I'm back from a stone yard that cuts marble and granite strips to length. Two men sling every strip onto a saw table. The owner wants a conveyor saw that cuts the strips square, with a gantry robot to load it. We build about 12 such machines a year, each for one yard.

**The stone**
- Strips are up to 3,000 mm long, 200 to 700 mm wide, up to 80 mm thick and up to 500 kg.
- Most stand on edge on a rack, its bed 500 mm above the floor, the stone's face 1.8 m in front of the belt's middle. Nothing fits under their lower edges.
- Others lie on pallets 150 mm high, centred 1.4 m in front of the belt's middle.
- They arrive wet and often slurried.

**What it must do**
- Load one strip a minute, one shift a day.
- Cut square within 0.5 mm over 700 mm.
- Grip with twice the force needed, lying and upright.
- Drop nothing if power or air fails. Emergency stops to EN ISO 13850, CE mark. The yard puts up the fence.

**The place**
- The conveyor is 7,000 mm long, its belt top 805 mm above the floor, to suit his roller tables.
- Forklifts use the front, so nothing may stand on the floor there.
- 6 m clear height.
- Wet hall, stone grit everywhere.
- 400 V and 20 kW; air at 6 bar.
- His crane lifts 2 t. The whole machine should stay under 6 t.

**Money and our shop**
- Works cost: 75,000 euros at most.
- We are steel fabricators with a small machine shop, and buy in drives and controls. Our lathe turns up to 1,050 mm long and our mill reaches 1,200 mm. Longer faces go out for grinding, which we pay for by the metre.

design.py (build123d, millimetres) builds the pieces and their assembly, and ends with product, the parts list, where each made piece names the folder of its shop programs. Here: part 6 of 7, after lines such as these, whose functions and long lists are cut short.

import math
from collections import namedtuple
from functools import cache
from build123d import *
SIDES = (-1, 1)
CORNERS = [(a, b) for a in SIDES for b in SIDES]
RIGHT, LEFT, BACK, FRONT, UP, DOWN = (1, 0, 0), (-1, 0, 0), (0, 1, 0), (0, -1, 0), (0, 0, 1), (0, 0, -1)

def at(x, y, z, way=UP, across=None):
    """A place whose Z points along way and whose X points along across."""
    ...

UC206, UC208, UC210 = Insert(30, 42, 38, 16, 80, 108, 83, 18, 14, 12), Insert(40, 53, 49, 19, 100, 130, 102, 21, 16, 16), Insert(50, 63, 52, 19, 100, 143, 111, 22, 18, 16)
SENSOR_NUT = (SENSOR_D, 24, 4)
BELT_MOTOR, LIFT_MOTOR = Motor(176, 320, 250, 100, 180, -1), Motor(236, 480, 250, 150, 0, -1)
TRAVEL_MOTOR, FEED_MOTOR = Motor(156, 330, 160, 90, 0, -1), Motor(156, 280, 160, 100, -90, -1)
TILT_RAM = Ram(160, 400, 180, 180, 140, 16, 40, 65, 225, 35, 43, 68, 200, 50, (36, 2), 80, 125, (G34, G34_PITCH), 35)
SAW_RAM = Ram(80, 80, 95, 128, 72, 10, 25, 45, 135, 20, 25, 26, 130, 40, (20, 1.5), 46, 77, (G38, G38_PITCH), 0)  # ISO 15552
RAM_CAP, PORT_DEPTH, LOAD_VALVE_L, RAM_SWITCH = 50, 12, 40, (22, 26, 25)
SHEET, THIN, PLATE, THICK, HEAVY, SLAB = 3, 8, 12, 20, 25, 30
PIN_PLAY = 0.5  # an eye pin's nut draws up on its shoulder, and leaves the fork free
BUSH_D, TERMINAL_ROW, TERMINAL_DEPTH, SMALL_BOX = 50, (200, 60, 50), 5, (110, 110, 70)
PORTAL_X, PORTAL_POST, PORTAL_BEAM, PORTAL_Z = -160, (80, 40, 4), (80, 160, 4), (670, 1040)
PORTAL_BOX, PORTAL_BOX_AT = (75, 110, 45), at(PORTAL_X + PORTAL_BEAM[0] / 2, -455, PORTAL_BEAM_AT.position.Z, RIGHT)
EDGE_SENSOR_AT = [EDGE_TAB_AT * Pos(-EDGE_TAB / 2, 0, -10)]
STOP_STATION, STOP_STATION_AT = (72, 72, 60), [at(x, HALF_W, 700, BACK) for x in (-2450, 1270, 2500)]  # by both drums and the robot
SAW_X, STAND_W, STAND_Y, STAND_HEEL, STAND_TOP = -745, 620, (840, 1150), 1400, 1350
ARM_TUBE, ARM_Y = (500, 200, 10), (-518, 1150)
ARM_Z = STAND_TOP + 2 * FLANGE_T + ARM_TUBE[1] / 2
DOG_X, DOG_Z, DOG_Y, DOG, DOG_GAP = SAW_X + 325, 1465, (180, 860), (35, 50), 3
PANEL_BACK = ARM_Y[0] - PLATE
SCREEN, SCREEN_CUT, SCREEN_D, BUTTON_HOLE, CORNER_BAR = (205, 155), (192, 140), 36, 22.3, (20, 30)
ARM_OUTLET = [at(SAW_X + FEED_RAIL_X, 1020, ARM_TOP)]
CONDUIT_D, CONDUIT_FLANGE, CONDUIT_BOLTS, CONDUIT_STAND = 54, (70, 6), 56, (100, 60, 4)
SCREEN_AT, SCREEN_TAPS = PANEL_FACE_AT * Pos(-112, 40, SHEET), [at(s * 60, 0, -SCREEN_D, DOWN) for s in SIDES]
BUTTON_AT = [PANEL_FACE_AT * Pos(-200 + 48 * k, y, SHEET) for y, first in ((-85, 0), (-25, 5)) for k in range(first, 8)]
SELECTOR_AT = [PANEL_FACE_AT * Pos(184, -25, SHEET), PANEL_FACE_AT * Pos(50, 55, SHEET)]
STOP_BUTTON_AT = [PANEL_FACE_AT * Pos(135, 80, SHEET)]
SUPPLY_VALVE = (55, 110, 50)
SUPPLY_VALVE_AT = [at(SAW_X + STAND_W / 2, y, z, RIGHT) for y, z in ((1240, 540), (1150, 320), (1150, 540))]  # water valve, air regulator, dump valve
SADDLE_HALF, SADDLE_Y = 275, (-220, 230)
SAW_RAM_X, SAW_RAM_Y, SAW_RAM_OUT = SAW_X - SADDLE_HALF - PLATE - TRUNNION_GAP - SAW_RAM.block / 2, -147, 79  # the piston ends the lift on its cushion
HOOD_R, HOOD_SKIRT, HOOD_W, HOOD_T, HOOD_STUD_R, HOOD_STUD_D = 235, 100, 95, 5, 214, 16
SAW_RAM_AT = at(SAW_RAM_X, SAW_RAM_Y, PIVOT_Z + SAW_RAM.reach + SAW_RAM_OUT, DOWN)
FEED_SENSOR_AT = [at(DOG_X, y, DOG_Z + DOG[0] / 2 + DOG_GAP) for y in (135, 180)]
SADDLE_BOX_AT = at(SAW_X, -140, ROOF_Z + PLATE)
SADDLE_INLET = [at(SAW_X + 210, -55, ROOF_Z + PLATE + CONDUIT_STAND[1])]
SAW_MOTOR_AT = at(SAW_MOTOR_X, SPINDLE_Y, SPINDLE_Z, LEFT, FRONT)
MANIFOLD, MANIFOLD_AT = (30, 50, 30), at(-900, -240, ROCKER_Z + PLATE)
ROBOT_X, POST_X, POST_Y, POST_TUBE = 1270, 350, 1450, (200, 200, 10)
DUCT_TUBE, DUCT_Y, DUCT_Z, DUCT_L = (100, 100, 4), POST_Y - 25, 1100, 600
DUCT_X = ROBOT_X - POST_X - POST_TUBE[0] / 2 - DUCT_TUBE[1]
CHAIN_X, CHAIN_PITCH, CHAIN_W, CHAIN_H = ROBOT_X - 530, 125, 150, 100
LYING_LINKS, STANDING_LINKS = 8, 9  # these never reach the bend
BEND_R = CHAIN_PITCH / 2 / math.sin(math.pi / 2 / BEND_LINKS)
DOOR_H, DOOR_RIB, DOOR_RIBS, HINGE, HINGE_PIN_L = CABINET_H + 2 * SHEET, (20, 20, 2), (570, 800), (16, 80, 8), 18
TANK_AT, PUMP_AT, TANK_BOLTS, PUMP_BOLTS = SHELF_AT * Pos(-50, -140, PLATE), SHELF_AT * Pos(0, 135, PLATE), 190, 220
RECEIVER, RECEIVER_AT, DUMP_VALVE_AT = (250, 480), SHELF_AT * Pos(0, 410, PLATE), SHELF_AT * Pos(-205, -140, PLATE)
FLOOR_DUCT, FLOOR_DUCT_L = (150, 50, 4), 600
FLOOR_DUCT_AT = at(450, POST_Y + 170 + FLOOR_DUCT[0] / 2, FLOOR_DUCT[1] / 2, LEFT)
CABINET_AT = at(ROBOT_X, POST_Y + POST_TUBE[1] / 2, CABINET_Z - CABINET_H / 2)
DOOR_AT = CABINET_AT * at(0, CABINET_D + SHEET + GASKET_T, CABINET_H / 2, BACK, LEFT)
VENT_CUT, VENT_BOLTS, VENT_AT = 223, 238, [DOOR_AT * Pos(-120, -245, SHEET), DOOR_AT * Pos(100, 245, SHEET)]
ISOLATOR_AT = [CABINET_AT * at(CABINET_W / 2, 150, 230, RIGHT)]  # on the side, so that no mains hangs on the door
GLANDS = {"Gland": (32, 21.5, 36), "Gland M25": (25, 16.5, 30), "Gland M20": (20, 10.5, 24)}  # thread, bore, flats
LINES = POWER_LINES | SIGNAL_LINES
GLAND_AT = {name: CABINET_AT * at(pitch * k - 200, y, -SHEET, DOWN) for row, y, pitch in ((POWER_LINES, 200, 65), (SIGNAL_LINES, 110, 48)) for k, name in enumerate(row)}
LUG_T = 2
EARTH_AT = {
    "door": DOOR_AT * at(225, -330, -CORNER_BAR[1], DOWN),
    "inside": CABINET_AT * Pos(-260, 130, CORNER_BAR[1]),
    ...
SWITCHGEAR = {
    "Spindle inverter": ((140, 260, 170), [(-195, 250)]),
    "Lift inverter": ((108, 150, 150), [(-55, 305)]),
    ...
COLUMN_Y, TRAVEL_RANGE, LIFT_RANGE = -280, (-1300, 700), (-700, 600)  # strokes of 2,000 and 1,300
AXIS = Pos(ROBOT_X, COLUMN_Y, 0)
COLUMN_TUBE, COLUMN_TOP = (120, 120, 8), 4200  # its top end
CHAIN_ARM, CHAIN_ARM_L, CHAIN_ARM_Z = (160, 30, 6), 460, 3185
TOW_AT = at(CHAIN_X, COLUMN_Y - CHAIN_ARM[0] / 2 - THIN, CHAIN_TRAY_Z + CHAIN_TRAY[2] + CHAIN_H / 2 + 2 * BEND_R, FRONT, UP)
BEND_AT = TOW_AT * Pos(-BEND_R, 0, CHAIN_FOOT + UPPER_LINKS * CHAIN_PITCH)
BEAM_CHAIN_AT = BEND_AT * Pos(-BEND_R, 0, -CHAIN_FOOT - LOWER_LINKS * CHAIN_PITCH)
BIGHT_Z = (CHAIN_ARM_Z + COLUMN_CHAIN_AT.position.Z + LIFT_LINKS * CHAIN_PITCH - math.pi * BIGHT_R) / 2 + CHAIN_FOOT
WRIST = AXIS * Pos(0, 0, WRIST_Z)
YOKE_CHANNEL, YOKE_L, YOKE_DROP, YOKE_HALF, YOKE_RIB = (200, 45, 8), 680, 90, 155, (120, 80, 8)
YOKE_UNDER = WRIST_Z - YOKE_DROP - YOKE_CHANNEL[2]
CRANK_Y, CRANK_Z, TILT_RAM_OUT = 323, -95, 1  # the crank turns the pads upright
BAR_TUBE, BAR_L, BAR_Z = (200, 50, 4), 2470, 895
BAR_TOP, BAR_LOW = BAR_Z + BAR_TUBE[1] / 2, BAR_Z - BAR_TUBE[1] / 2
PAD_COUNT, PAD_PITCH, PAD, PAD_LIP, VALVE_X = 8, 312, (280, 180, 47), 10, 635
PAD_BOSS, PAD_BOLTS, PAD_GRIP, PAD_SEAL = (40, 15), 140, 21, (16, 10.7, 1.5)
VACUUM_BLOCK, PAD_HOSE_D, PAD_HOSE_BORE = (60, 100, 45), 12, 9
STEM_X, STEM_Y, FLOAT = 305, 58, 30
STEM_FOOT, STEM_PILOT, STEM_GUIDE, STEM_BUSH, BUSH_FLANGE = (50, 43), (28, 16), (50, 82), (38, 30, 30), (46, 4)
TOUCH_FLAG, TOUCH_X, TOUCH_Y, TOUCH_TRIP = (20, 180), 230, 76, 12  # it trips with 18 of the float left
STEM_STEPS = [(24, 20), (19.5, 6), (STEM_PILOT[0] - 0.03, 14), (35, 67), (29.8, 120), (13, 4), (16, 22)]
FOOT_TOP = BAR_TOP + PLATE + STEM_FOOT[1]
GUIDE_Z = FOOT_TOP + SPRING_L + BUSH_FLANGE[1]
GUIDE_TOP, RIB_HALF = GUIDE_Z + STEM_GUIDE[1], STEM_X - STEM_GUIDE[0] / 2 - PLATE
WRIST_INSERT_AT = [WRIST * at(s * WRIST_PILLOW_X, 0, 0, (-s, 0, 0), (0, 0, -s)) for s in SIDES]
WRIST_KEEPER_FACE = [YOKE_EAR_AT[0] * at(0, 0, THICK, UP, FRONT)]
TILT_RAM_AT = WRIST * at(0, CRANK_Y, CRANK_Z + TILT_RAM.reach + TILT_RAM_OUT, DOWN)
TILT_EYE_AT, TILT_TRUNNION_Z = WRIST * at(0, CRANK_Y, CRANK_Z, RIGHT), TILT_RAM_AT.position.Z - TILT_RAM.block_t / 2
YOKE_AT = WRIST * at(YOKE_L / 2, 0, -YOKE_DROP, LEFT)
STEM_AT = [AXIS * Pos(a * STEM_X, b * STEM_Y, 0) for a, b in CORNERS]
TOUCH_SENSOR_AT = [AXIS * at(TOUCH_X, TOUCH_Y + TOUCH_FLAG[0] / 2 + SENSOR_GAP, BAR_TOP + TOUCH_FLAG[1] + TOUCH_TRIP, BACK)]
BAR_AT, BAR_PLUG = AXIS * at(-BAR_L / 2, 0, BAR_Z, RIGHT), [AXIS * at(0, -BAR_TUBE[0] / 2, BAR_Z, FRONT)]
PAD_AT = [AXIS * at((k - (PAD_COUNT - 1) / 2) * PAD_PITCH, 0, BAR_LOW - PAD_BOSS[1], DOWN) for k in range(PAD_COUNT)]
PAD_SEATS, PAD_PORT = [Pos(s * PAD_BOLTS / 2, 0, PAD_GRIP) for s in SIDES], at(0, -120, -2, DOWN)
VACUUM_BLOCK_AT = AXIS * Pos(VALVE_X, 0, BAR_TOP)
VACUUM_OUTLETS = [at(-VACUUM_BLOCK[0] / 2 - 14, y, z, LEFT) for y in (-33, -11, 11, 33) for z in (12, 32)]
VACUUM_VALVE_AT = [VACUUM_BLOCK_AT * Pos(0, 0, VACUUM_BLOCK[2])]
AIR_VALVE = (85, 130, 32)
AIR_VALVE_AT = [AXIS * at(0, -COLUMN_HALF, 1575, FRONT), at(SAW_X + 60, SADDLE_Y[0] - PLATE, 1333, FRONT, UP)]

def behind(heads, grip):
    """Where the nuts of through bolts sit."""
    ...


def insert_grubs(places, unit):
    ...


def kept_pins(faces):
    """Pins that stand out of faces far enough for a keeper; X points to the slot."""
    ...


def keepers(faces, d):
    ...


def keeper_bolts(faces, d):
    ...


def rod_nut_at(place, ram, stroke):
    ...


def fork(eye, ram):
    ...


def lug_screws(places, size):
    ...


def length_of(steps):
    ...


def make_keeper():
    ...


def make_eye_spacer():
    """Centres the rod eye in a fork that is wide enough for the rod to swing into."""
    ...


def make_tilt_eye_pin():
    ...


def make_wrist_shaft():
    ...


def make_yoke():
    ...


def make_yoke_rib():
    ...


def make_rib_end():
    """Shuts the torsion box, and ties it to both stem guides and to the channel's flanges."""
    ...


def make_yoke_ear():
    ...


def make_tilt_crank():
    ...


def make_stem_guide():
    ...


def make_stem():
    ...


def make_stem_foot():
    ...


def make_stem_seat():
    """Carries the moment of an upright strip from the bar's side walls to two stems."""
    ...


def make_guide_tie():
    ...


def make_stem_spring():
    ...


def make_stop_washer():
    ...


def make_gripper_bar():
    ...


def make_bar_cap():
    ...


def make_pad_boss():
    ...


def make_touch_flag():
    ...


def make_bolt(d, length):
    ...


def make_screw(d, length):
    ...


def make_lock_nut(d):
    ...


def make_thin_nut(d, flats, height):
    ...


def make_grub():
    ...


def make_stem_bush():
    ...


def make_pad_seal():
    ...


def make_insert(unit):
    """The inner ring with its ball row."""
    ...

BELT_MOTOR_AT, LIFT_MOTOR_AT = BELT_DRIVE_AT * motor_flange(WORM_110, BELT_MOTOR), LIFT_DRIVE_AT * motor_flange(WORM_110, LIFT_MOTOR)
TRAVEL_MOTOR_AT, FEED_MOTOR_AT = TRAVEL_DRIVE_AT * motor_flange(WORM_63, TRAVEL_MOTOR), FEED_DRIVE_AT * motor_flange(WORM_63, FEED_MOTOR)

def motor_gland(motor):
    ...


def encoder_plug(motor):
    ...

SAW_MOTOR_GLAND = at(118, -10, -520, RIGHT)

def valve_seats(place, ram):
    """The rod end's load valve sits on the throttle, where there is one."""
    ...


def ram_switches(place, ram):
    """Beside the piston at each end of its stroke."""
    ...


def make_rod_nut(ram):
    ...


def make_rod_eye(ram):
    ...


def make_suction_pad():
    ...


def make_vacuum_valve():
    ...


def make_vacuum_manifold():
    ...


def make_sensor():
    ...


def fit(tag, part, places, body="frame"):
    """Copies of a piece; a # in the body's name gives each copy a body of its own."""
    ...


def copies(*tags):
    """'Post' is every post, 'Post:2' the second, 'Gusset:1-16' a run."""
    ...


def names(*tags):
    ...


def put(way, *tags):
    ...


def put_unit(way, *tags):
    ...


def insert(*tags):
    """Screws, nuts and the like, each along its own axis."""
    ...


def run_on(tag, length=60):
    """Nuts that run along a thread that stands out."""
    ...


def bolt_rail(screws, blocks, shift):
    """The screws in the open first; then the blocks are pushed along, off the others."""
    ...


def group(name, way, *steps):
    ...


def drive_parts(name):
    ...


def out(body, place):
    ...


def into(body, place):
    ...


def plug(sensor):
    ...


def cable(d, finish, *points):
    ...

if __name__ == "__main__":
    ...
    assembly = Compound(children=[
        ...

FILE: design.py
        *fit("Tilt rod nut", make_rod_nut(TILT_RAM), rod_nut_at(TILT_RAM_AT, TILT_RAM, TILT_RAM_OUT), "tilt rod"),  # Tilt rod nut
        *fit("Tilt rod eye", make_rod_eye(TILT_RAM), TILT_RAM_AT * Pos(0, 0, TILT_RAM_OUT), "tilt rod"),  # Tilt rod eye
        # Wrist and gripper
        *fit("Wrist shaft", make_wrist_shaft(), kept_pins(WRIST_KEEPER_FACE), "wrist"),  # Wrist shaft
        *fit("Pedestal insert", make_insert(UC210), WRIST_INSERT_AT, "wrist"),  # Pedestal insert
        *fit("Grub/wrist", make_grub(), insert_grubs(WRIST_INSERT_AT, UC210), "wrist"),  # Grub
        *fit("Keeper/wrist", make_keeper(), keepers(WRIST_KEEPER_FACE, UC210.bore), "wrist"),  # Keeper
        *fit("Bolt M10x25/wrist keeper", make_bolt(10, 25), keeper_bolts(WRIST_KEEPER_FACE, UC210.bore), "wrist"),  # Bolt M10x25
        *fit("Yoke", make_yoke(), YOKE_AT, "wrist"),  # Yoke
        *fit("Yoke rib", make_yoke_rib(), AXIS * at(-RIB_HALF, 0, YOKE_UNDER - YOKE_RIB[1] / 2, RIGHT), "wrist"),  # Yoke rib
        *fit("Rib end", make_rib_end(), [AXIS * at(s * RIB_HALF, 0, YOKE_UNDER, (s, 0, 0), (0, s, 0)) for s in SIDES], "wrist"),  # Rib end
        *fit("Yoke ear", make_yoke_ear(), [WRIST * at(s * YOKE_HALF, 0, 0, (s, 0, 0), (0, s, 0)) for s in SIDES], "wrist"),  # Yoke ear
        *fit("Tilt crank", make_tilt_crank(), fork(TILT_EYE_AT, TILT_RAM), "wrist"),  # Tilt crank
        *fit("Eye spacer", make_eye_spacer(), [TILT_EYE_AT * at(0, 0, s * TILT_RAM.fork / 2, (0, 0, -s)) for s in SIDES], "wrist"),  # Eye spacer
        *fit("Tilt eye pin", make_tilt_eye_pin(), fork(TILT_EYE_AT, TILT_RAM)[1] * at(0, 0, PLATE + 10, DOWN), "wrist"),  # Tilt eye pin

        *fit("Stop washer/eye", make_stop_washer(), behind(fork(TILT_EYE_AT, TILT_RAM)[:1], PIN_PLAY), "wrist"),  # Stop washer
        *fit("Lock nut M16/tilt eye", make_lock_nut(16), behind(fork(TILT_EYE_AT, TILT_RAM)[:1], PIN_PLAY + HOOD_T), "wrist"),  # Lock nut M16
        *fit("Stem guide", make_stem_guide(), [p * Pos(0, 0, GUIDE_Z) for p in STEM_AT], "wrist"),  # Stem guide
        *fit("Guide tie", make_guide_tie(), [AXIS * at(s * STEM_X - PLATE / 2, 0, GUIDE_Z, RIGHT) for s in SIDES], "wrist"),  # Guide tie
        *fit("Stem bush", make_stem_bush(), [p * at(0, 0, z, way) for z, way in ((GUIDE_TOP, UP), (GUIDE_Z, DOWN)) for p in STEM_AT], "wrist"),  # Stem bush
        *fit("Limit sensor/touch", make_sensor(), TOUCH_SENSOR_AT, "wrist"),  # Limit sensor
        *fit("Sensor nut/touch", make_thin_nut(*SENSOR_NUT), [p * Pos(0, 0, COLUMN_Y + YOKE_CHANNEL[0] / 2 - p.position.Y) for p in TOUCH_SENSOR_AT], "wrist"),  # Sensor nut
        *fit("Stem", make_stem(), [p * Pos(0, 0, FOOT_TOP - length_of(STEM_STEPS[:3])) for p in STEM_AT], "gripper"),  # Stem
        *fit("Stem spring", make_stem_spring(), [p * Pos(0, 0, FOOT_TOP) for p in STEM_AT], "gripper"),  # Stem spring
        *fit("Stop washer", make_stop_washer(), [p * Pos(0, 0, GUIDE_TOP + BUSH_FLANGE[1]) for p in STEM_AT], "gripper"),  # Stop washer
        *fit("Lock nut M16/stem", make_lock_nut(16), [p * Pos(0, 0, GUIDE_TOP + BUSH_FLANGE[1] + HOOD_T) for p in STEM_AT], "gripper"),  # Lock nut M16
        *fit("Stem seat", make_stem_seat(), [AXIS * Pos(s * STEM_X, 0, BAR_TOP) for s in SIDES], "gripper"),  # Stem seat
        *fit("Stem foot", make_stem_foot(), [p * Pos(0, 0, BAR_TOP + PLATE) for p in STEM_AT], "gripper"),  # Stem foot
        *fit("Gripper bar", make_gripper_bar(), BAR_AT, "gripper"),  # Gripper bar
        *fit("Bar cap", make_bar_cap(), [BAR_AT * Pos(0, 0, z) for z in (-SHEET, BAR_L)], "gripper"),  # Bar cap
        *fit("Bolt M10x16/plug", make_bolt(10, 16), BAR_PLUG, "gripper"),  # Bolt M10x16
        *fit("Pad boss", make_pad_boss(), [p * seat * Pos(0, 0, -PAD_GRIP - PAD_BOSS[1]) for p in PAD_AT for seat in PAD_SEATS], "gripper"),  # Pad boss
        *fit("Touch flag", make_touch_flag(), AXIS * Pos(TOUCH_X, TOUCH_Y, BAR_TOP), "gripper"),  # Touch flag
        *fit("Suction pad", make_suction_pad(), PAD_AT, "gripper"),  # Suction pad
        *fit("Pad seal", make_pad_seal(), [p * seat for p in PAD_AT for seat in PAD_SEATS], "gripper"),  # Pad seal
        *fit("Screw M10x35", make_screw(10, 35), [p * seat * Pos(0, 0, PAD_SEAL[2]) for p in PAD_AT for seat in PAD_SEATS], "gripper"),  # Screw M10x35
        *fit("Vacuum manifold", make_vacuum_manifold(), VACUUM_BLOCK_AT, "gripper"),  # Vacuum manifold
        *fit("Screw M5x12/vacuum", make_screw(5, 12), lug_screws([VACUUM_BLOCK_AT], VACUUM_BLOCK), "gripper"),  # Screw M5x12
        *fit("Vacuum valve", make_vacuum_valve(), VACUUM_VALVE_AT, "gripper"),  # Vacuum valve
    ])

    # MAG fillet welds, made before paint and before any bearing or seal is fitted
    WELDS = [
        ("Base rail", "Base cross", "Rail cap", "Foot stub", "Foot cheek", "Leg pad", "Rear leg"), ("Foot stub", "Foot sole", "Middle sole"),
        ("Foot cheek", "Foot toe", "Foot sole", "Foot stub"), ("Rear leg", "Leg cap"), ("Gusset/foot", "Foot stub", "Middle sole"),
        ("Front beam", "Cross member", "Nose plate", "Leg bracket"), ("Rear beam", "Cross member", "Nose plate"),
        ("Cross member", "Nose plate", "Bed plate"), ("Torque stud", "Nose plate"),
        ("Head shaft", "Drive stub"), ("Drum disc/head", "Head shaft", "Drive stub", "Drum shell"), ("Drum disc/tail", "Tail shaft", "Drum shell"),
        ("Fence clip", "Long fence", "Short fence"), ("Tray", "Tray cheek"), ("Portal beam", "Portal post", "Portal cap", "Portal entry", "Edge tab"), ("Portal post", "Portal foot"),
        ("Stand side", "Stand sole", "Stand front", "Stand back", "Stand cap"), ("Stand front", "Stand sole", "Stand cap"),
        ("Saw arm", "Arm foot", "Arm end", "Rail seat", "Rack seat", "Rail guard", "Rod holder:2"), ("Rail seat", "Stop block/feed"), ("Packer/feed", "Buffer plate/feed"),
        ("Panel case", "Panel side", "Corner block/panel", "Terminal pad"), ("Panel side", "Rod holder:1"), ("Panel frame", "Panel case", "Panel side"),
        ("Saddle roof", "Left cheek", "Right cheek", "Saddle brow", "Conduit stand"), ("Saddle brow", "Brow boss"), ("Saddle tie", "Left cheek", "Right cheek", "Ram lug"), ("Right cheek", "Sensor tab"),
        ("Rocker plate", "Rocker rib", "Hood bracket", "Rocker lug"), ("Hood back", "Hood rim", "Hood stud"),
        ("Post sole", "Post", "Flare plate", "Rear brace", "Pump shelf"), ("Post", "Post tie", "Flare plate", "Rear brace", "Post cap", "Gusset/post", "Cable duct"),
        ("Flare cover", "Flare plate"), ("Post cap", "Gusset/post"), ("Cable duct", "Duct top"), ("Post sole", "Floor duct"),
        ("Cabinet body", "Cabinet end", "Gland plate", "Corner block/cabinet", "Chassis spacer"),
        ("Cabinet lug", "Cabinet end", "Gland plate"), ("Corner block/earth", "Gland plate", "Cabinet door"), ("Rain hood", "Cabinet end"),
        ("Cabinet frame", "Cabinet body", "Cabinet end", "Gland plate"), ("Frame hinge", "Cabinet body"), ("Cabinet door", "Door stile", "Door rail", "Door hinge"),
        ("Girder", "Diaphragm", "Beam end", "Girder foot", "Gusset/girder", "Track", "Drive deck", "Stop block/travel", "Chain tray"),
        ("Girder foot", "Gusset/girder"), ("Beam end", "Idler ear", "Diaphragm"), ("Drive deck", "Gearbox ear", "Bearing ear"), ("Chain tray", "Chain anchor"),
        ("Sleeve", "Carriage web", "Deck", "Deck gusset", "Side gusset", "Clamp seat", "Chain arm", "Switch arm"), ("Carriage cheek", "Carriage web", "Striker", "Switch arm"),
        ("Deck", "Deck gusset", "Side gusset", "Front bearing plate", "Rear bearing plate"), ("Striker", "Switch arm"), ("Rear bearing plate", "Push lug"), ("Chain arm", "Tow plate"),
        ("Column foot", "Bearing stop"), ("Column", "Column foot", "Column cap", "Rack strip", "Rack pad", "Rail pad", "Lift stop", "Ram bridge"), ("Ram bridge", "Ram arm", "Column foot"),
        ("Packer/lift", "Buffer plate/lift"),
        ("Yoke", "Yoke rib", "Yoke ear", "Tilt crank", "Stem guide", "Guide tie"), ("Guide tie", "Stem guide"), ("Rib end", "Yoke", "Yoke rib", "Stem guide"),
        ("Gripper bar", "Bar cap", "Pad boss", "Stem seat", "Touch flag"), ("Stem seat", "Stem foot"),  # feet and guides are reamed after welding, through one jig
    ]
    PRESS_FITS = [
        # Grommets and plugs grip their holes by ribs that are not drawn
        ("Cable bush/arm", "Arm end"), ("Cable bush/column", "Column"), ("Cable bush/portal", "Portal entry"),
        ("Chain bush/beam", "Chain anchor"), ("Chain bush/lift", "Chain arm"), ("Chain bush/column", "Column cap"), ("Chain bush/tow", "Tow plate"),
        ("Trunnion bush/saw", "Left cheek", "Ram lug"), ("Tilt bush", "Tilt trunnion"), ("Stem bush", "Stem guide"),
        ("Wheel", "Wheel outer ring/near", "Wheel outer ring/far"), ("Dowel", "Stand cap"), ("Rod plug", "Dog rod"),
    ]
    BONDS = [("Screen", "Screen glass"), ("Drum lagging", "Drum shell"), ("Door gasket", "Cabinet frame"), ("Panel gasket", "Panel frame")]

    def drum_steps(end, k, way, shaft):
        near, far = 2 * k - 1, 2 * k
        return group(f"{end} drum", way, put(UP, f"Drum shell:{k}"),
                     shaft, put([(0, -200, 0)], f"Drum disc/{end}:1"), put([(0, 360, 0)], f"Drum disc/{end}:2"), put(FRONT, f"Drum lagging:{k}"),
                     put_unit(FRONT, f"Takeup housing:{near}", f"Takeup insert/{end}:1"), put_unit(BACK, f"Takeup housing:{far}", f"Takeup insert/{end}:2"),
                     insert(f"Grub/{end}", f"Tension rod:{near}-{far}"),
                     put([(-400 * way[0], 0, 0)], f"Nut M16/lock:{near}-{far}"), put([(-180 * way[0], 0, 0)], f"Nut M16/outer:{near}-{far}"))

    def wheel_steps(k):
        out, back = (LEFT, RIGHT) if k <= 2 else (RIGHT, LEFT)
        return group(f"wheel set {k}", out, put(UP, f"Wheel:{k}"), put_unit(back, f"Wheel outer ring/near:{k}", f"Wheel inner ring/near:{k}"),
                     put(out, f"Wheel spacer:{k}"), put_unit(out, f"Wheel outer ring/far:{k}", f"Wheel inner ring/far:{k}"), put(back, f"Wheel axle:{k}"),
                     insert(f"End washer/wheel:{k}", f"Bolt M10x20/wheel:{k}"))

    def packer_steps(axis, k, way, ends):
        """The first two packers of an axis get their buffer plates before they are plated."""
        if k > 2:
            return put(way, f"Packer/{axis}:{k}")
        return group(f"{axis} packer {k}", way, put(ends[k - 1], f"Packer/{axis}:{k}", f"Buffer plate/{axis}:{k}"))

    def cover_steps(k):
        path, back = {1: ([(0, 130, 0)], FRONT), 2: ([(0, 50, 0), (-260, 0, 0)], FRONT)}.get(k, ([(-130, 0, 0)], RIGHT))
        return group(f"guide cover {k}", path, put(back, f"Guide cover:{k}", f"Shim/lift:{k}"), packer_steps("lift", k, back, (DOWN, UP)), insert(f"Screw M8x30/packer:{k}"))

    # Carriage and column are put together lying down. The tracks are welded to a gauge bar.
    # The first rail of each pair is set to a straightedge, and the second is clocked from it.
    # Screws and set screws that go into tapped holes of the saw head, carriage, column and gripper are set in medium thread locker.
    BASE_STEPS = [
        put(UP, "Base rail:1", "Base cross", "Base rail:2"), insert("Rail cap"), put(DOWN, "Foot stub", "Foot sole", "Middle sole"),
        *[put(BACK if k % 2 == 0 else FRONT, f"Foot cheek:{k}") for k in range(1, 9)],
        put(UP, "Foot toe", "Leg pad", "Rear leg", "Leg cap", "Leg screw"), put(FRONT, "Gusset/foot:1-2"), put(BACK, "Gusset/foot:3-4"), run_on("Nut M16/foot", 100), insert("Nut M24/lock", "Bolt M16x35/foot"),
    ]
    CONVEYOR_STEPS = [
        group("conveyor frame", UP, put(BACK, "Front beam", "Cross member:2-11", "Rear beam"), put(UP, "Nose plate", "Cross member:1", "Cross member:12", "Bed plate"),
              put(FRONT, "Leg bracket"), put(BACK, "Torque stud")),
        insert("Nut M24/leg", "Bolt M10x25/leg"),
        *[put_unit(way, f"Return roller axle:{k}", f"Return roller shell:{k}") for k, way in ((2, LEFT), (1, LEFT), (3, RIGHT), (4, RIGHT))],
        insert("Bolt M10x25/roller:9-16"),
        *[put(way, f"Slide spacer:{run}", f"Slide bar:{run}") for run, way in (("1-2", FRONT), ("3-4", BACK), ("5-6", FRONT), ("7-8", BACK))],
        insert("Bolt M10x45/slide"), put(UP, "Tension bracket"), insert("Bolt M10x20/tension"),
        drum_steps("head", 1, LEFT, group("head drum shaft", FRONT, put(BACK, "Head shaft", "Drive stub"))), drum_steps("tail", 2, RIGHT, put(FRONT, "Tail shaft")),
        [{"put": names("Conveyor belt"), "in_place": "threaded"}],  # drawn in open and vulcanised shut
        *[put([(-85 * a, 0, 0), (0, 150 * b, 0)] if a < 0 else [(-180, 0, 0)], f"Nut M16/inner:{k}") for k, (a, b) in enumerate(CORNERS, 1)],
        *[put_unit(UP, f"End roller axle:{k}", f"End roller shell:{k}") for k in range(1, 5)], insert("Bolt M10x25/roller:1-8", "Long key/drum"), put(BACK, "Torque bush:1", "Torque sleeve"),
        group("belt drive", BACK, put_unit(UP, *drive_parts("Belt")), put(FRONT, "Torque arm"), insert("Bolt M10x25/belt drive")),
        insert("Torque bush:2", "Stop washer/torque", "Bolt M16x55"),
        group("short fence", UP, put(FRONT, "Short fence", "Fence clip:1-3")), group("long fence", UP, put(FRONT, "Long fence", "Fence clip:4-7")),
        group("drip tray", FRONT, put(LEFT, "Tray", "Tray cheek:1"), put(RIGHT, "Tray cheek:2")), insert("Bolt M10x20/fence", "Bolt M10x16/tray"),
        group("sensor portal", UP, put(DOWN, "Portal beam", "Portal post"), put(FRONT, "Portal cap"), put(BACK, "Portal entry", "Cable bush/portal"),
              put(DOWN, "Portal foot"), put(LEFT, "Edge tab"), insert("Edge sensor", "Portal junction box", "Screw M5x12/portal"), run_on("Sensor nut/edge")),
        *[put_unit(BACK, f"Stop station:{k}", f"Stop station head:{k}") for k in (1, 2, 3)], insert("Screw M8x20/portal", "Screw M5x12/stop"),
    ]
    SAW_STEPS = [
        group("saw stand", UP, put(UP, "Stand sole", "Stand side", "Stand front"), put(BACK, "Stand back"), put(UP, "Stand cap"), insert("Nut M20", "Bolt M20x60")),
        group("saw arm", UP, put(DOWN, "Saw arm", "Arm foot"), put(UP, "Arm end", "Rack seat", "Rail seat", "Stop block/feed", "Rail guard"), put(RIGHT, "Rod holder:2"),
              put_unit(UP, "Feed rail:1", "Feed block:1-2"), put_unit(UP, "Feed rail:2", "Feed block:3-4"), put(UP, "Feed rack"),
              bolt_rail("Screw M8x30/feed", "Feed block", (0, 150, 0)), insert("Screw M8x45/rack", "Buffer/feed"),
              *[packer_steps("feed", k, UP, (FRONT, BACK)) for k in range(1, 5)], put(UP, "Shim/feed")),
        insert("Bolt M16x40/arm"), put(UP, "Dowel"),
        group("saddle", [(0, -900, 0)], put(DOWN, "Saddle roof", "Left cheek", "Right cheek"), put(FRONT, "Saddle brow", "Brow boss", "Saddle tie"), put(LEFT, "Ram lug"), put(RIGHT, "Sensor tab"), put(UP, "Conduit stand"),
              insert("Trunnion bush/saw"),
              group("saw cylinder", BACK, put_unit(UP, "Saw barrel", "Saw rod", "Saw switch"), put([(0, 0, -300)], "Saw trunnion"),
                    insert("Bolt M10x55", "Saw load valve", "Grub/saw switch"), run_on("Saw rod nut"), insert("Saw rod eye")),
              put(LEFT, "Trunnion pin/saw:1"), put(RIGHT, "Trunnion pin/saw:2"),
              insert("Grub/saw trunnion", "Limit sensor/feed", "Air valve/saw", "Screw M5x12/saw valve"), run_on("Sensor nut/feed")),
        insert("Screw M8x45/feed", "Small junction box/saddle", "Screw M5x12/saddle box", "Conduit fitting/saddle", "Screw M5x12/conduit", "Conduit fitting/arm", "Screw M5x16/conduit"),
        group("feed drive", UP, put_unit(UP, *drive_parts("Feed")), put(DOWN, "Feed plate"), insert("Screw M8x45/feed drive"),
              group("feed shaft", DOWN, put(UP, "Feed pinion"), insert("Small key/feed")), insert("End washer/feed", "Bolt M10x20/feed")),
        insert("Bolt M10x40/feed"),
        group("saw head", FRONT, put(UP, "Rocker plate", "Rocker lug", "Rocker rib", "Hood bracket"),
              put_unit(DOWN, "Saw motor", "Spindle", "Spindle bearing"), insert("Bolt M12x30/motor", "Water manifold", "Screw M5x12/manifold"),
              group("rocker pivot", UP, put(UP, "Rocker shaft"), put_unit(LEFT, "Pillow housing/rocker:1", "Pillow insert/rocker:1"),
                    put_unit(RIGHT, "Pillow housing/rocker:2", "Pillow insert/rocker:2"), insert("Grub/rocker")),
              insert("Washer M14/rocker", "Bolt M14x50", "Lock nut M14")),
        insert("Bolt M16x40/pivot"), put([(90, 0, 0), (0, 0, 25), (0, -300, 0)], "Saw eye pin"), insert("Stop washer/saw eye", "Lock nut M16/saw eye"),
        group("hood", LEFT, put(LEFT, "Hood back", "Hood stud", "Hood rim"), insert("Nozzle:1", "Nut M10:1", "Splash flap", "Flap strip", "Screw M6x20", "Lock nut M6")),
        insert("Screw M8x30/hood", "Lock nut M8/hood"),
        put(LEFT, "Inner flange", "Disc", "Outer flange", "Nut M24/disc"),
        group("cover", LEFT, put(UP, "Hood cover"), insert("Nozzle:2", "Nut M10:2")), insert("Screw M8x16/cover"),
        group("panel case", FRONT, put(FRONT, "Panel case", "Corner block/panel", "Terminal pad", "Panel side", "Rod holder:1", "Panel frame")), insert("Screw M8x16/panel"),
        insert("Terminal row/panel", "Screw M5x12/panel", "Cable bush/arm", "Panel gasket", "Gasket spacer/panel"),
        group("panel face", FRONT, put(UP, "Panel face"), put_unit(FRONT, "Screen", "Screen glass"), put(BACK, "Screen clamp"),
              insert("Screw M5x12/screen", "Push button", "Selector", "Stop button", "Button nut/panel")),
        insert("Screw M6x20/panel"), put(RIGHT, "Dog"), put(BACK, "Dog rod"), insert("Grub/rod", "Rod plug", "Saw junction box", "Screw M5x12/saw box", "Water valve", "Air regulator", "Dump valve/saw", "Screw M5x12/supply"),
    ]
    GANTRY_STEPS = [
        group("robot stand", UP, put(RIGHT, "Post:1", "Post tie", "Post:2"), put(DOWN, "Post sole"),
              put(UP, "Flare plate", "Flare cover", "Rear brace", "Pump shelf", "Gusset/post", "Post cap"), put(LEFT, "Cable duct", "Duct top"), put(BACK, "Floor duct")),
        insert("Vacuum tank", "Bolt M10x20/tank", "Vacuum pump", "Bolt M10x20/pump", "Air booster", "Dump valve/tilt", "Screw M5x12/booster", "Air receiver", "Bolt M10x20/receiver"),
        group("beam", UP, put(RIGHT, "Girder:1", "Diaphragm", "Girder:2"), insert("Beam end"), put(DOWN, "Girder foot", "Track:1-2"),
              put(UP, "Gusset/girder", "Track:3-4", "Idler ear", "Drive deck", "Gearbox ear", "Bearing ear", "Stop block/travel", "Chain tray", "Chain anchor")),
        put_unit([(0, 0, -150)], "Bolt M20x40/cap"), insert("Buffer/travel"),
        group("cabinet", BACK, put(BACK, "Cabinet body", "Chassis spacer", "Corner block/cabinet"), put(UP, "Cabinet end"), put(DOWN, "Gland plate"),
              put(FRONT, "Cabinet lug"), put(BACK, "Cabinet frame"), put(UP, "Rain hood"), put(LEFT, "Frame hinge"), insert("Corner block/earth:2-3", *GLANDS, *(f"{name} nut" for name in GLANDS))),
        insert("Bolt M10x20/cabinet"),
        group("switchgear", BACK, put(UP, "Chassis plate"), insert(*SWITCHGEAR, "Screw M5x12/switchgear")), insert("Screw M8x16/chassis"),
        put([(-40, 0, 0), (0, 200, 0)], "Isolator"), insert("Isolator knob", "Earth lug:2-6", "Screw M6x12:2-6", "Door gasket", "Gasket spacer/door"),
        group("door", [(0, 0, HINGE_PIN_L + 1), (0, 200, 0)], put(UP, "Cabinet door"), put(FRONT, "Door rail", "Door stile"), put(LEFT, "Door hinge"),
              insert("Corner block/earth:1", "Earth lug:1", "Screw M6x12:1", "Filter fan", "Exit filter", "Screw M5x16", "Lock nut M5")),
        insert("Screw M6x20/door"),
        put_unit(UP, "Pulley bearing housing:1", "Pulley bearing insert/drive"), insert("Bolt M10x25/drive bearing"), put(UP, "Pulley:1"),
        group("drive shaft", LEFT, put(UP, "Drive shaft"), insert("Small key/drive")), put_unit(LEFT, *drive_parts("Travel")), insert("Screw M8x25/travel", "Grub/drive"),
        group("idler", UP, put(UP, "Idler shaft"), insert("Small key/idler"), put(LEFT, "Pulley:2"), put_unit(LEFT, "Pulley bearing housing:2", "Pulley bearing insert/idler:1"),
              put_unit(RIGHT, "Pulley bearing housing:3", "Pulley bearing insert/idler:2"), insert("Grub/idler")),
        insert("Bolt M10x40/idler", "Lock nut M10"), put_unit(UP, "Chain end/beam", "Chain link/beam", "Chain pin/beam"), insert("Screw M8x16/beam chain", "Chain bush/beam"),
    ]
    ROBOT_STEPS = [
        group("carriage", UP, put(UP, "Sleeve", "Carriage web", "Carriage cheek", "Clamp seat", "Striker", "Switch arm", "Chain arm", "Deck gusset", "Side gusset",
                                  "Deck", "Front bearing plate", "Rear bearing plate", "Push lug", "Tow plate"),
              group("column", [(0, 0, -2000)], put(DOWN, "Column", "Column foot"), put(UP, "Column cap"), put(FRONT, "Bearing stop"), put(RIGHT, "Rack pad", "Rack strip"),
                    put(LEFT, "Rail pad:2"), put(BACK, "Rail pad:1", "Lift stop", "Ram bridge", "Ram arm"),
                    put_unit(BACK, "Lift rail:1", "Lift block:1-2"), put_unit(LEFT, "Lift rail:2", "Lift block:3-4"), put(RIGHT, "Lift rack"),
                    bolt_rail("Screw M8x35:1-24", "Lift block:1-2", (0, 0, 150)), bolt_rail("Screw M8x35:25-48", "Lift block:3-4", (0, 0, 150)),
                    insert("Screw M8x55", "Buffer/lift")),
              *[cover_steps(k) for k in range(1, 5)], insert("Bolt M12x25", "Screw M10x12"),
              insert("Screw M8x45/lift", "Limit sensor/lift", "Limit sensor/travel", "Small junction box/carriage", "Chain bush/lift"),
              put([(0, 0, -100), (0, -200, 0)], "Screw M5x12/carriage box"), run_on("Sensor nut/travel"), run_on("Sensor nut/lift"),
              *[wheel_steps(k) for k in range(1, 5)], insert("Lock nut M20/axle"),
              put_unit(UP, "Lift bearing housing:2", "Lift bearing insert:2"), insert("Washer M12:5-8", "Bolt M12x35:5-8", "Nut M10/push", "Bolt M10x100"),
              group("lift shaft", FRONT, put(UP, "Lift shaft"), insert("Short key", "Lift pinion", "Grub/lift:3")),
              put_unit(FRONT, "Lift bearing housing:1", "Lift bearing insert:1"), insert("Washer M12:1-4", "Bolt M12x35:1-4", "Grub/lift:1-2", "Long key/lift"),
              put_unit(FRONT, *drive_parts("Lift")), insert("Bolt M12x30/lift")),
        *[put_unit(LEFT if k <= 2 else RIGHT, f"Cam stud:{k}", f"Cam roller:{k}") for k in range(1, 5)],
        put([(50, 0, 0), (0, 0, -200)], "Lock nut M20/cam:1-2"), put([(-50, 0, 0), (0, 0, -200)], "Lock nut M20/cam:3-4"),
        [{"put": names("Travel belt"), "in_place": "threaded"}], put(LEFT, "Belt clamp"), insert("Screw M8x50"),
        put([(0, 0, -16), (-110, 0, 0)], "Lock nut M8/clamp"),
        put_unit(UP, "Chain end/lift", "Chain link/lift", "Chain pin/lift"), insert("Screw M8x16/lift chain", "Chain end/column", "Screw M8x16/column chain", "Chain bush/column"),
        put_unit(UP, "Chain link/bend", "Chain pin/bend"), insert("Chain end/tow", "Screw M8x16/tow", "Chain bush/tow"),
        group("tilt cylinder", BACK, put_unit(UP, "Tilt barrel", "Tilt rod", "Tilt switch"), group("trunnion", [(0, 0, -300)], put(UP, "Tilt trunnion"), insert("Tilt bush")),
              insert("Bolt M16x70", "Tilt throttle", "Tilt load valve", "Grub/tilt switch"), run_on("Tilt rod nut", 90), insert("Tilt rod eye")),
        put(LEFT, "Tilt pin:1"), put(RIGHT, "Tilt pin:2"), put(UP, "Keeper/tilt"), insert("Bolt M10x25/tilt keeper"),
        *[put_unit(DOWN, f"Pedestal housing:{k}", f"Pedestal insert:{k}") for k in (1, 2)],
        insert("Screw M16x40", "Wrist junction box", "Air valve/tilt", "Screw M5x12/column", "Cable bush/column"),
        group("gripper", FRONT, put(UP, "Gripper bar", "Bar cap", "Stem seat", "Touch flag", "Stem foot"),
              insert("Pad boss", "Bolt M10x16/plug", "Suction pad", "Pad seal", "Screw M10x35", "Vacuum manifold", "Screw M5x12/vacuum", "Vacuum valve", "Stem"), put([(0, 0, 240)], "Stem spring"),
              group("yoke", UP, put(DOWN, "Yoke", "Yoke rib", "Rib end", "Stem guide", "Guide tie"), put(UP, "Tilt crank", "Yoke ear"),
                    insert("Stem bush", "Limit sensor/touch"), run_on("Sensor nut/touch")),
              insert("Stop washer", "Lock nut M16/stem")),
        put(LEFT, "Wrist shaft"), put(FRONT, "Keeper/wrist"), insert("Bolt M10x25/wrist keeper", "Grub/wrist"),
        put([(0, 0, -150)], "Eye spacer"), put(RIGHT, "Tilt eye pin"), put([(-45, 0, 0), (0, 0, -200)], "Stop washer/eye", "Lock nut M16/tilt eye"),
    ]

    # Supply rails
    #   400 V 50 Hz, 40 A in 10 mm2: mains, isolator, 40 A breaker, two contactors in series, then a branch breaker for each inverter.
    #   Ahead of the contactors: the pump starter, so that a stop keeps the vacuum, and the power supply on a 6 A breaker.
    #   Earth: terminal row to cabinet, door and posts; a bond to saw stand and conveyor; to each motor in its cable. Panel and gripper carry 24 V only.
    #   24 V, 10 A: power supply, for PLC, touch panel, safety relay, sensors, encoders, valves and the cabinet fan.
    #   Air 6 bar (G1/2): regulator and dump valve for the saw; booster, 10 bar receiver and dump valve for the tilt, in 16 bar hose.
    #   The tilt's rod end is fed through its load valve and then the throttle, which is set to lay the heaviest strip flat in 6 s or more.
    #   Water 35 l/min (G3/4). Vacuum -80 kPa from the pump through tank, valve and manifold, with a hose to each pad.
    # Loads, their drivers and their cables; motor and encoder cables are screened, and run unbroken from the cabinet
    #   saw motor 21 A: breaker 32 A, spindle inverter 25 A with its brake resistor; 4 x 6 mm2
    #   feed motor 1.6 A: breaker 10 A, axis inverter 1; 4 x 1.5 mm2; encoder on PLC counter 1
    #   belt motor 3.5 A: breaker 10 A, axis inverter 2; 4 x 1.5 mm2; encoder on PLC counter 2
    #   travel motor 2 A and brake: breaker 10 A, axis inverter 3 with its brake output; 4 x 1.5 + 2 x 1 mm2; encoder on PLC counter 3
    #   lift motor 6.6 A and brake: breaker 16 A, lift inverter 9 A with its brake output; 4 x 2.5 + 2 x 1 mm2; encoder on PLC counter 4
    #   vacuum pump 2.6 A: its starter; 4 x 1.5 mm2
    #   feed and edge sensors, saw cylinder switches, saw air, dump and water valves, stop stations: saw control cable of 25 cores, saw junction box
    #   travel, lift and touch sensors, tilt cylinder switches, vacuum switch, tilt and vacuum valves: robot control cable of 18 cores, carriage and wrist boxes
    #   push buttons, selectors and stop button: panel cable of 25 cores; touch panel: data cable
    # Stop circuit: the stop button, three stop stations and the fence's gate lock and button, in two channels to the safety relay.
    #   At once it vents both dump valves, so that the load valves lock both cylinders, and has all inverters brake.
    #   After 3 s, with the disc at rest, it takes their torque off, drops both contactors and the motor brakes, and frees the gate.
    BLACK, BLUE, HOSE, EARTH = "black rubber", "#1a86d8 plastic", "#b3a49c plastic", "#8fbf20 plastic"
    SLEEVE_END, CHAIN_SLEEVE_D, WIRING_Y = 1800, 80, CABINET_AT.position.Y + 205
    SAW_BOX_X, SAW_BOX_LOW = SAW_X + STAND_W / 2 + 60, 887
    # Where each line lies: across the floor duct, in the saw arm's grommet, and in the robot's bundle
    FLOOR_LANES = {"saw control": -60, "belt encoder": -47, "belt": -30, "bond": -17, "panel": -3, "data": 10, "feed encoder": 19, "feed": 42, "saw": 57}
    ARM_LANES = {"saw": (-9, 8), "feed": (6, 13), "feed encoder": (15, 6), "saddle control": (5, 1), "panel": (-6, -10), "data": (8, -11)}
    ROBOT_LANES = {"vacuum": (-14, -3), "air": (-6, 19), "lift": (11, 14), "robot control": (18, -4), "lift encoder": (8, -16), "travel": (-25, 32), "travel encoder": (-32, 20)}

    def terminal(tag, k=0, side=-1, across=0):
        _, h, d = SWITCHGEAR[tag.partition("/")[0]][0]
        return copies(tag)[k].place * Pos(across, side * (h / 2 - 9), 0.7 * d - TERMINAL_DEPTH)

    def jumper(a, b, d=7, y=WIRING_Y):
        """A wire from terminal to terminal, over the fronts of the switchgear."""
        over = [Vector(p.position.X, y, p.position.Z) for p in (a, b)]
        way, bend = (over[1] - over[0]).normalized(), min(max(24, 4 * d), 0.45 * (over[1] - over[0]).length)
        return cable(d, BLACK, out("frame", a), ("frame", over[0] + way * bend, way), ("frame", over[1] - way * bend, way), into("frame", b))

    def earth_point(name):
        return EARTH_AT[name] * at(18, 0, LUG_T, (0.8, 0, 0.6))

    def line(name, *route, source=None):
        """A cable from its inverter, its starter or the signal terminals, and out through its gland."""
        x, y, z = GLAND_AT[name].position
        start = source or terminal("Signal terminals", across=ROBOT_X - x)
        front = [("frame", (start.position.X, WIRING_Y, start.position.Z - 80), DOWN)] if source else []
        return cable(LINES[name], BLACK, out("frame", start), *front, ("frame", (x, y, z + 45), DOWN), ("frame", (x, y, z - 35), DOWN), *route)

    def through_floor_duct(name):
        y = FLOOR_DUCT_AT.position.Y + FLOOR_LANES[name]
        return [("frame", (900, y, 850), LEFT), ("frame", (640, y, 450), (-0.2, 0, -1)), *[out("frame", FLOOR_DUCT_AT * Pos(FLOOR_LANES[name], 0, z)) for z in (0, FLOOR_DUCT_L)]]

    def into_saw_arm(name):
        dx, dz = ARM_LANES[name]
        return [("frame", (SAW_X + dx, 1290 + dz, 1340), UP), ("frame", (SAW_X + dx, ARM_Y[1] + 20, ARM_Z + dz), FRONT), ("frame", (SAW_X + dx, ARM_Y[1] - 10, ARM_Z + dz), FRONT)]

    def to_saw_arm(name):
        dx, dz = ARM_LANES[name]
        return [*through_floor_duct(name), ("frame", (SAW_X + dx, 1420 + dz, 450), (0, -0.2, 1)), *into_saw_arm(name)]

    def conduit(dx=0, dy=0):
        return [out("frame", ARM_OUTLET[0] * Pos(dx, dy, 15)), out("frame", ARM_OUTLET[0] * Pos(dx, dy, 50)), ("frame", (-583 + dx, 990 + 0.7 * dy, 1750 + 0.7 * dy), (0, -0.65, 0.75)),
                ("saddle", (-550 + dx, 190, 2135 + dy), (0, -0.92, 0.4)), into("saddle", SADDLE_INLET[0] * Pos(dx, -dy, 200)), into("saddle", SADDLE_INLET[0] * Pos(dx, -dy, 15))]

    def to_saddle(name, way):
        dx, dy = ARM_LANES[name]
        return [("frame", (-665, 1050 + dx, ARM_Z + dy), (0.9, -0.4, 0)), out("frame", ARM_OUTLET[0] * Pos(dx, dy, -15)), *conduit(dx, dy),
                out("saddle", SADDLE_INLET[0] * at(2 * dx, 50 * way[1], -38, way))]

    def to_belt_drive(name, dz):
        x = -310 - FLOOR_LANES[name]
        return [*through_floor_duct(name), ("frame", (x, 1500, 10), FRONT), ("frame", (x, 850, 10), FRONT), ("frame", (-400, 600, 420 + dz), (-0.5, -0.4, 0.75)),
                ("frame", (-750, 470, 560 + dz), LEFT), ("frame", (-2400, 470, 560 + dz), LEFT), ("frame", (-2950, 720, 620 + dz), (-0.8, 0.4, 0.4))]

    def supply_port(place, side):
        return place * at(0, side * SUPPLY_VALVE[1] / 2, SUPPLY_VALVE[2] / 2, (0, side, 0))

    def supply_coil(place):
        return place * at(0, 18, 80, BACK)

    def station_port(k, across):
        return STOP_STATION_AT[k] * at(across, STOP_STATION[1] / 2, 25, BACK)

    def box_port(body, place, way, shift=0):
        """A gland in the side of a small junction box."""
        return out(body, place * at(0, 0, 28, way) * Pos(shift, 0, SMALL_BOX[0] / 2 - 2))

    def reverse(*route):
        return [(body, point, tuple(-Vector(way))) for body, point, way in route[::-1]]

    def along_conduit(k, dx):
        valve = supply_port(SUPPLY_VALVE_AT[k], 1)
        return [out("frame", valve), ("frame", (valve.position.X, 1290 + dx, 880), UP), ("frame", (-470, 1255 + dx, 1420), UP), ("frame", (-550 + dx, 1180, 1650), (-0.3, -0.7, 0.65)),
                *conduit(dx)[2:-1], ("saddle", (-500 + dx, -200, 1790), (0.5, -0.8, -0.3)), ("saddle", (-423 + dx, -265, 1660), DOWN)]

    def load_ports(place, ram):
        return [p * Pos(0, 0, LOAD_VALVE_L) for p in valve_seats(place, ram)]

    def pilot_lines(body, place, ram):
        """Each load valve is opened by the pressure in the other's hose."""
        ends = [[p * at(s * (ram.port[0] / 2 + 5), 0, 18, (s, 0, 0)) for p in valve_seats(place, ram)] for s in SIDES]
        return [cable(4, BLUE, out(body, a), (body, (a * Pos(0, 0, 15)).position + Vector(UP) * 20, UP), (body, (b * Pos(0, 0, 15)).position - Vector(UP) * 20, UP), into(body, b)) for a, b in ends]

    def switch_leads(place, ram):
        return [p * at(-ram.bolts / 2 - RAM_SWITCH[0], (ram.bolts - RAM_SWITCH[1]) / 2, 0, LEFT) for p in ram_switches(place, ram)]

    def up_the_post(name):
        dx, dy = ROBOT_LANES[name]
        return [("frame", (DUCT_X + 45 + dx, 1580, 975 + dy), (0, -0.9, 0.4)), *[("frame", (DUCT_X + x + dx, DUCT_Y + dy, z), UP) for x, z in ((45, 1090), (45, 2290), (0, 2430))]]

    def to_the_post(name):
        dx, dy = ROBOT_LANES[name]
        return [("frame", (900, 1700 - dx, 885 + dy), LEFT), *up_the_post(name)]

    def beam_chain(dx=0, dz=0):
        """From the last link that always lies in the tray, round the bend, to the carriage's chain end."""
        bend = [BEND_AT * Rot(0, turn, 0) * Pos(dz - BEND_R, -dx, 0) for turn in (0, 90, 180)]
        return [out("frame", BEAM_CHAIN_AT * Pos(dz, -dx, LYING_LINKS * CHAIN_PITCH)), *[out("chain bend", p) for p in bend], into("carriage", TOW_AT * Pos(-dz, -dx, THIN))]

    def through_beam_chain(name):
        dx, dz = ROBOT_LANES[name]
        return [out("frame", BEAM_CHAIN_AT * Pos(dz, -dx, -700)), *beam_chain(dx, dz), into("carriage", TOW_AT * Pos(-dz, -dx, -PLATE))]

    def through_lift_chain(name):
        dx, dy = ROBOT_LANES[name]
        return [("carriage", (CHAIN_X + dx, COLUMN_Y + dy, CHAIN_ARM_Z - 20), UP), *lift_bight(dx, dy), from_sleeve(name)]

    def lift_bight(dx=0, dy=0):
        rising = [("carriage", (CHAIN_X + dx, COLUMN_Y + dy, z), UP) for z in (CHAIN_ARM_Z + STANDING_LINKS * CHAIN_PITCH, BIGHT_Z)]
        return [*rising, *[("column", (ROBOT_X - dx, COLUMN_Y + dy, z), DOWN) for z in (BIGHT_Z, COLUMN_TOP + 2 * THIN)]]

    def from_sleeve(name):
        dx, dy = ROBOT_LANES[name]
        return "column", (ROBOT_X - dx, COLUMN_Y + dy, SLEEVE_END), DOWN

    def wrist_point(body, x, y, z, way):
        return body, (ROBOT_X + x, COLUMN_Y + y, z), way

    def pad_hose(k):
        """Arches off the manifold, and runs along the back of the bar."""
        outlet, port = VACUUM_BLOCK_AT * VACUUM_OUTLETS[k], PAD_AT[k] * PAD_PORT
        (_, y, z), x = VACUUM_OUTLETS[k].position, port.position.X - ROBOT_X
        lane_y, lane_z = BAR_TUBE[0] / 2 + 8 + 13 * (k // 2), BAR_Z + 6 + 13 * (k % 2)
        if x < STEM_X:
            run = [wrist_point("gripper", 480, y + 50, BAR_TOP + 30 + z, (-0.85, 0.5, 0)), wrist_point("gripper", 380, lane_y, lane_z + 35, (-0.9, 0.2, -0.4)),
                   *[wrist_point("gripper", along, lane_y, lane_z, LEFT) for along in (270, x + 45)]]
        else:
            run = [wrist_point("gripper", 510, y + 50, BAR_TOP + 20 + z, (-0.5, 0.85, 0))]
            if x > VALVE_X:
                run += [wrist_point("gripper", along, lane_y, lane_z, RIGHT) for along in (570, x - 45)]
        return cable(PAD_HOSE_D, BLUE, out("gripper", outlet), *run, into("gripper", port))

    CABLES = [
        # Cabinet
        cable(LINES["mains"], BLACK, ("frame", (1560, 2500, LINES["mains"] / 2), FRONT), ("frame", (1520, 2100, 450), (0, -0.7, 0.7)), into("frame", GLAND_AT["mains"] * Pos(0, 0, 60)),
              into("frame", GLAND_AT["mains"] * Pos(0, 0, -20)), into("frame", ISOLATOR_AT[0] * at(0, -35, -35, FRONT))),
        cable(16, BLACK, out("frame", ISOLATOR_AT[0] * at(0, 35, -35, BACK)), ("frame", (1500, 1710, 1305), LEFT), into("frame", terminal("Breaker bank", side=1, across=-52))),
        cable(7, EARTH, into("frame", GLAND_AT["mains"] * Pos(0, 0, -20)), ("frame", (1300, 1720, 1150), LEFT), into("frame", terminal("Terminal row", across=0))),
        *[cable(7, EARTH, out("frame", terminal("Terminal row", across=x)), into("frame", earth_point(name))) for name, x in (("inside", 60), ("door", 90))],
        cable(7, EARTH, out("frame", earth_point("outside")), ("frame", (900, 1650, 930), (-0.5, -0.85, 0)), into("frame", earth_point("post"))),
        cable(7, EARTH, out("frame", earth_point("outside")), *through_floor_duct("bond"), ("frame", (-290, 1350, 250), (0, -0.7, 0.7)), ("frame", (-340, 1000, 760), (-0.6, -0.6, 0.4)), into("frame", earth_point("stand"))),
        cable(7, EARTH, out("frame", earth_point("stand")), into("frame", earth_point("conveyor"))),
        jumper(terminal("Breaker bank", across=-82), terminal("Contactor", 1), 16),
        jumper(terminal("Contactor", 1, 1), terminal("Contactor", 0), 16),
        jumper(terminal("Contactor", 0, 1), terminal("Branch breakers", across=-112), 16),
        *[jumper(terminal("Branch breakers", side=1, across=54 * pole - 108), terminal(*where), d) for pole, (d, *where) in enumerate((
            (14, "Spindle inverter", 0, -1, -45), (11, "Lift inverter", 0, -1, -45), *[(10, "Axis inverter", k, 1) for k in range(3)]))],
        jumper(terminal("Spindle inverter", across=45), terminal("Brake resistor"), 9),
        jumper(terminal("Breaker bank", across=112), terminal("Power supply"), 9),
        jumper(terminal("Power supply", side=1), terminal("Controller")),
        jumper(terminal("Power supply", side=1, across=-15), terminal("Safety relay", side=1)),
        *[jumper(terminal("Safety relay"), terminal("Contactor", k, across=15), 5) for k in range(2)],
        jumper(terminal("Safety relay", across=15), terminal("Signal terminals", side=1, across=230), 9),
        jumper(terminal("Controller", across=-60), terminal("Signal terminals", side=1, across=60), 14),
        *[jumper(terminal(source, side=1, across=-15), terminal(name, k, across=across), 5) for source, across in (("Controller", -22), ("Safety relay", 22))
          for name in ("Spindle inverter", "Lift inverter", "Axis inverter") for k in range(len(copies(name)))],
        cable(4, BLACK, out("frame", terminal("Power supply", across=15)), ("frame", (DOOR_AT * Pos(230, -130, -35)).position, RIGHT), ("frame", (DOOR_AT * Pos(-60, -140, -85)).position, RIGHT),
              into("frame", VENT_AT[0] * at(0, 87, -58, DOWN))),
        line("pump", into("frame", PUMP_AT * Pos(85, 0, 255)), source=terminal("Breaker bank", side=1, across=22)),
        line("gate", ("frame", (1530, 2000, 500), (0, 0.7, -0.7)), ("frame", (1600, 2500, LINES["gate"] / 2), BACK)),
        line("dump valve", ("frame", (1250, 1595, 330), LEFT), ("frame", (1065, 1740, 190), BACK), into("frame", supply_coil(DUMP_VALVE_AT))),
        # Saw stand, conveyor and panel
        line("saw control", *through_floor_duct("saw control"), ("frame", (-280, 1300, 300), (0, -0.6, 0.8)), ("frame", (SAW_BOX_X + 40, 1110, SAW_BOX_LOW), UP)),
        line("belt", *to_belt_drive("belt", 0), into("frame", BELT_MOTOR_AT * motor_gland(BELT_MOTOR)), source=terminal("Axis inverter", 1)),
        line("belt encoder", *to_belt_drive("belt encoder", -25), ("frame", (-3150, 790, 900), UP), into("frame", BELT_MOTOR_AT * encoder_plug(BELT_MOTOR))),

        *[line(name, *to_saw_arm(name), ("frame", (SAW_X + ARM_LANES[name][0], PANEL_BACK - 10, ARM_Z + ARM_LANES[name][1]), FRONT), *end) for name, end in (
            ("panel", [("frame", (SAW_X - 15, PANEL_BACK - 82, 1540), UP), into("frame", terminal("Terminal row/panel", across=-75))]),
            ("data", [into("frame", SCREEN_AT * at(60, -50, -SCREEN_D, DOWN))]))],
        jumper(terminal("Terminal row/panel", side=1, across=-90), SCREEN_AT * at(0, 45, -SCREEN_D, DOWN), 5, PANEL_BACK - 76),
        *[jumper(terminal("Terminal row/panel", side=1 if k > 10 else -1, across=15 * (k % 11) - 60), p * at(0, 0, -45, DOWN), 4, PANEL_BACK - 76)
          for k, p in enumerate(BUTTON_AT + SELECTOR_AT + STOP_BUTTON_AT)],
        cable(5, BLACK, ("frame", (SAW_BOX_X, 872, 1100), FRONT), ("frame", (PORTAL_X, 560, 1120), FRONT), ("frame", (PORTAL_X, -410, 1120), FRONT), out("frame", PORTAL_BOX_AT * Pos(0, 0, 5)),
              out("frame", PORTAL_BOX_AT * at(0, -20, 25, FRONT))),
        cable(5, BLACK, out("frame", PORTAL_BOX_AT * at(25, 2 - PORTAL_BOX[1] / 2, 15, FRONT)), ("frame", (PORTAL_X, -410, 1025), LEFT), ("frame", (-228, -370, 1080), UP),
              ("frame", (-228, -325, 1125), BACK), into("frame", plug(EDGE_SENSOR_AT[0]))),
        *[cable(5, BLACK, ("frame", (SAW_BOX_X, y, SAW_BOX_LOW), DOWN), into("frame", supply_coil(SUPPLY_VALVE_AT[k]))) for k, y in ((0, 1070), (2, 1030))],
        *[cable(7, BLACK, ("frame", (SAW_BOX_X, 910 + 30 * k, SAW_BOX_LOW), DOWN), ("frame", (SAW_BOX_X, 700, 600), FRONT), ("frame", (SAW_BOX_X + 250 * s, 475, 600), (s, 0, 0)),
                ("frame", (STOP_STATION_AT[k].position.X - 80 * s, 475, 600), (s, 0, 0)), into("frame", station_port(k, -15 * s))) for k, s in enumerate(SIDES)],
        cable(7, BLACK, out("frame", station_port(1, 15)), *[("frame", (p.position.X - 80 * s, 475, 600), RIGHT) for s, p in zip(SIDES, STOP_STATION_AT[1:])], into("frame", station_port(2, -15))),
        # Arched conduit to the saddle, and what it carries
        cable(CONDUIT_D, BLACK, *conduit()),
        line("saw", *to_saw_arm("saw"), *to_saddle("saw", FRONT), ("saddle", (-430, -195, 1745), (0.5, -0.6, -0.6)), ("saddle", (-425, -255, 1600), DOWN), ("saddle", (-448, -255, 1480), DOWN),
             ("saddle", (-440, -250, 1290), DOWN), ("rocker", (-560, -370, 1160), (-0.8, -0.4, -0.4)), ("rocker", (-660, -400, 1060), (-0.3, 0, -1)),
             into("rocker", SAW_MOTOR_AT * SAW_MOTOR_GLAND), source=terminal("Spindle inverter")),
        line("feed", *to_saw_arm("feed"), *to_saddle("feed", BACK), ("saddle", (-470, 25, 1790), (0.5, 0, 0.85)), ("saddle", (-480, -10, 1880), (-0.5, 0, 0.85)),
             into("saddle", FEED_MOTOR_AT * motor_gland(FEED_MOTOR)), source=terminal("Axis inverter", 0)),
        line("feed encoder", *to_saw_arm("feed encoder"), *to_saddle("feed encoder", BACK), ("saddle", (-420, 0, 1770), (0.9, -0.3, 0.3)), into("saddle", FEED_MOTOR_AT * encoder_plug(FEED_MOTOR))),
        cable(10, BLACK, ("frame", (SAW_BOX_X, 1168, 1150), BACK), ("frame", (-560, 1290, 1180), LEFT), *into_saw_arm("saddle control"), *to_saddle("saddle control", FRONT),
              *reverse(box_port("saddle", SADDLE_BOX_AT, RIGHT, -20))),
        *[cable(5, BLACK, box_port("saddle", SADDLE_BOX_AT, RIGHT, 25 - 20 * k), ("saddle", (-500, -125 - 10 * k, 1775), RIGHT), ("saddle", (DOG_X, p.position.Y - 60, 1690), (0, 0.6, -0.8)),
                into("saddle", plug(p))) for k, p in enumerate(FEED_SENSOR_AT)],
        cable(5, BLACK, box_port("saddle", SADDLE_BOX_AT, RIGHT, -38), ("saddle", (-535, -235, 1785), (0.5, -0.85, 0)), ("saddle", (-472, -304, 1600), DOWN), ("saddle", (-478, -296, 1400), DOWN),
              into("saddle", AIR_VALVE_AT[1] * Pos(0, -45, AIR_VALVE[2] - 4))),
        *[cable(4, BLACK, box_port("saddle", SADDLE_BOX_AT, LEFT, 15 * s), ("saddle", (-1060, -140 + 15 * s, 1740), LEFT), ("saw barrel", (-1185, SAW_RAM_Y + 6 * s, 1560), DOWN), into("saw barrel", p))
          for s, p in zip(SIDES, switch_leads(SAW_RAM_AT, SAW_RAM))],
        # Water and air for the saw: from the floor through their valves, then tied along the outside of the conduit
        *[cable(d, BLUE, ("frame", (SAW_BOX_X + 220, p.position.Y, d / 2), LEFT), into("frame", supply_port(p, -1))) for d, p in zip((20, 12), SUPPLY_VALVE_AT)],
        cable(12, BLUE, out("frame", supply_port(SUPPLY_VALVE_AT[1], 1)), into("frame", supply_port(SUPPLY_VALVE_AT[2], -1))),
        cable(20, BLUE, *along_conduit(0, -42), ("saddle", (-465, -265, 1300), DOWN), ("rocker", (-620, -240, 1150), LEFT), into("rocker", MANIFOLD_AT * at(MANIFOLD[0], 0, 16, RIGHT))),
        cable(10, BLUE, *along_conduit(2, -58), ("saddle", (-481, -265, 1400), DOWN), ("saddle", (SAW_X + 122, SADDLE_Y[0] - PLATE - 20, 1333), LEFT)),
        *[cable(8, BLUE, ("saddle", (SAW_X - 2, SADDLE_Y[0] - PLATE - 20, 1333), LEFT), ("saddle", (-1170, -252, 1340), LEFT), ("saddle", (-1215, -120, p.position.Z), BACK),
                ("saw barrel", (p * Pos(-45, 0, 45)).position, RIGHT), into("saw barrel", p)) for p in load_ports(SAW_RAM_AT, SAW_RAM)],
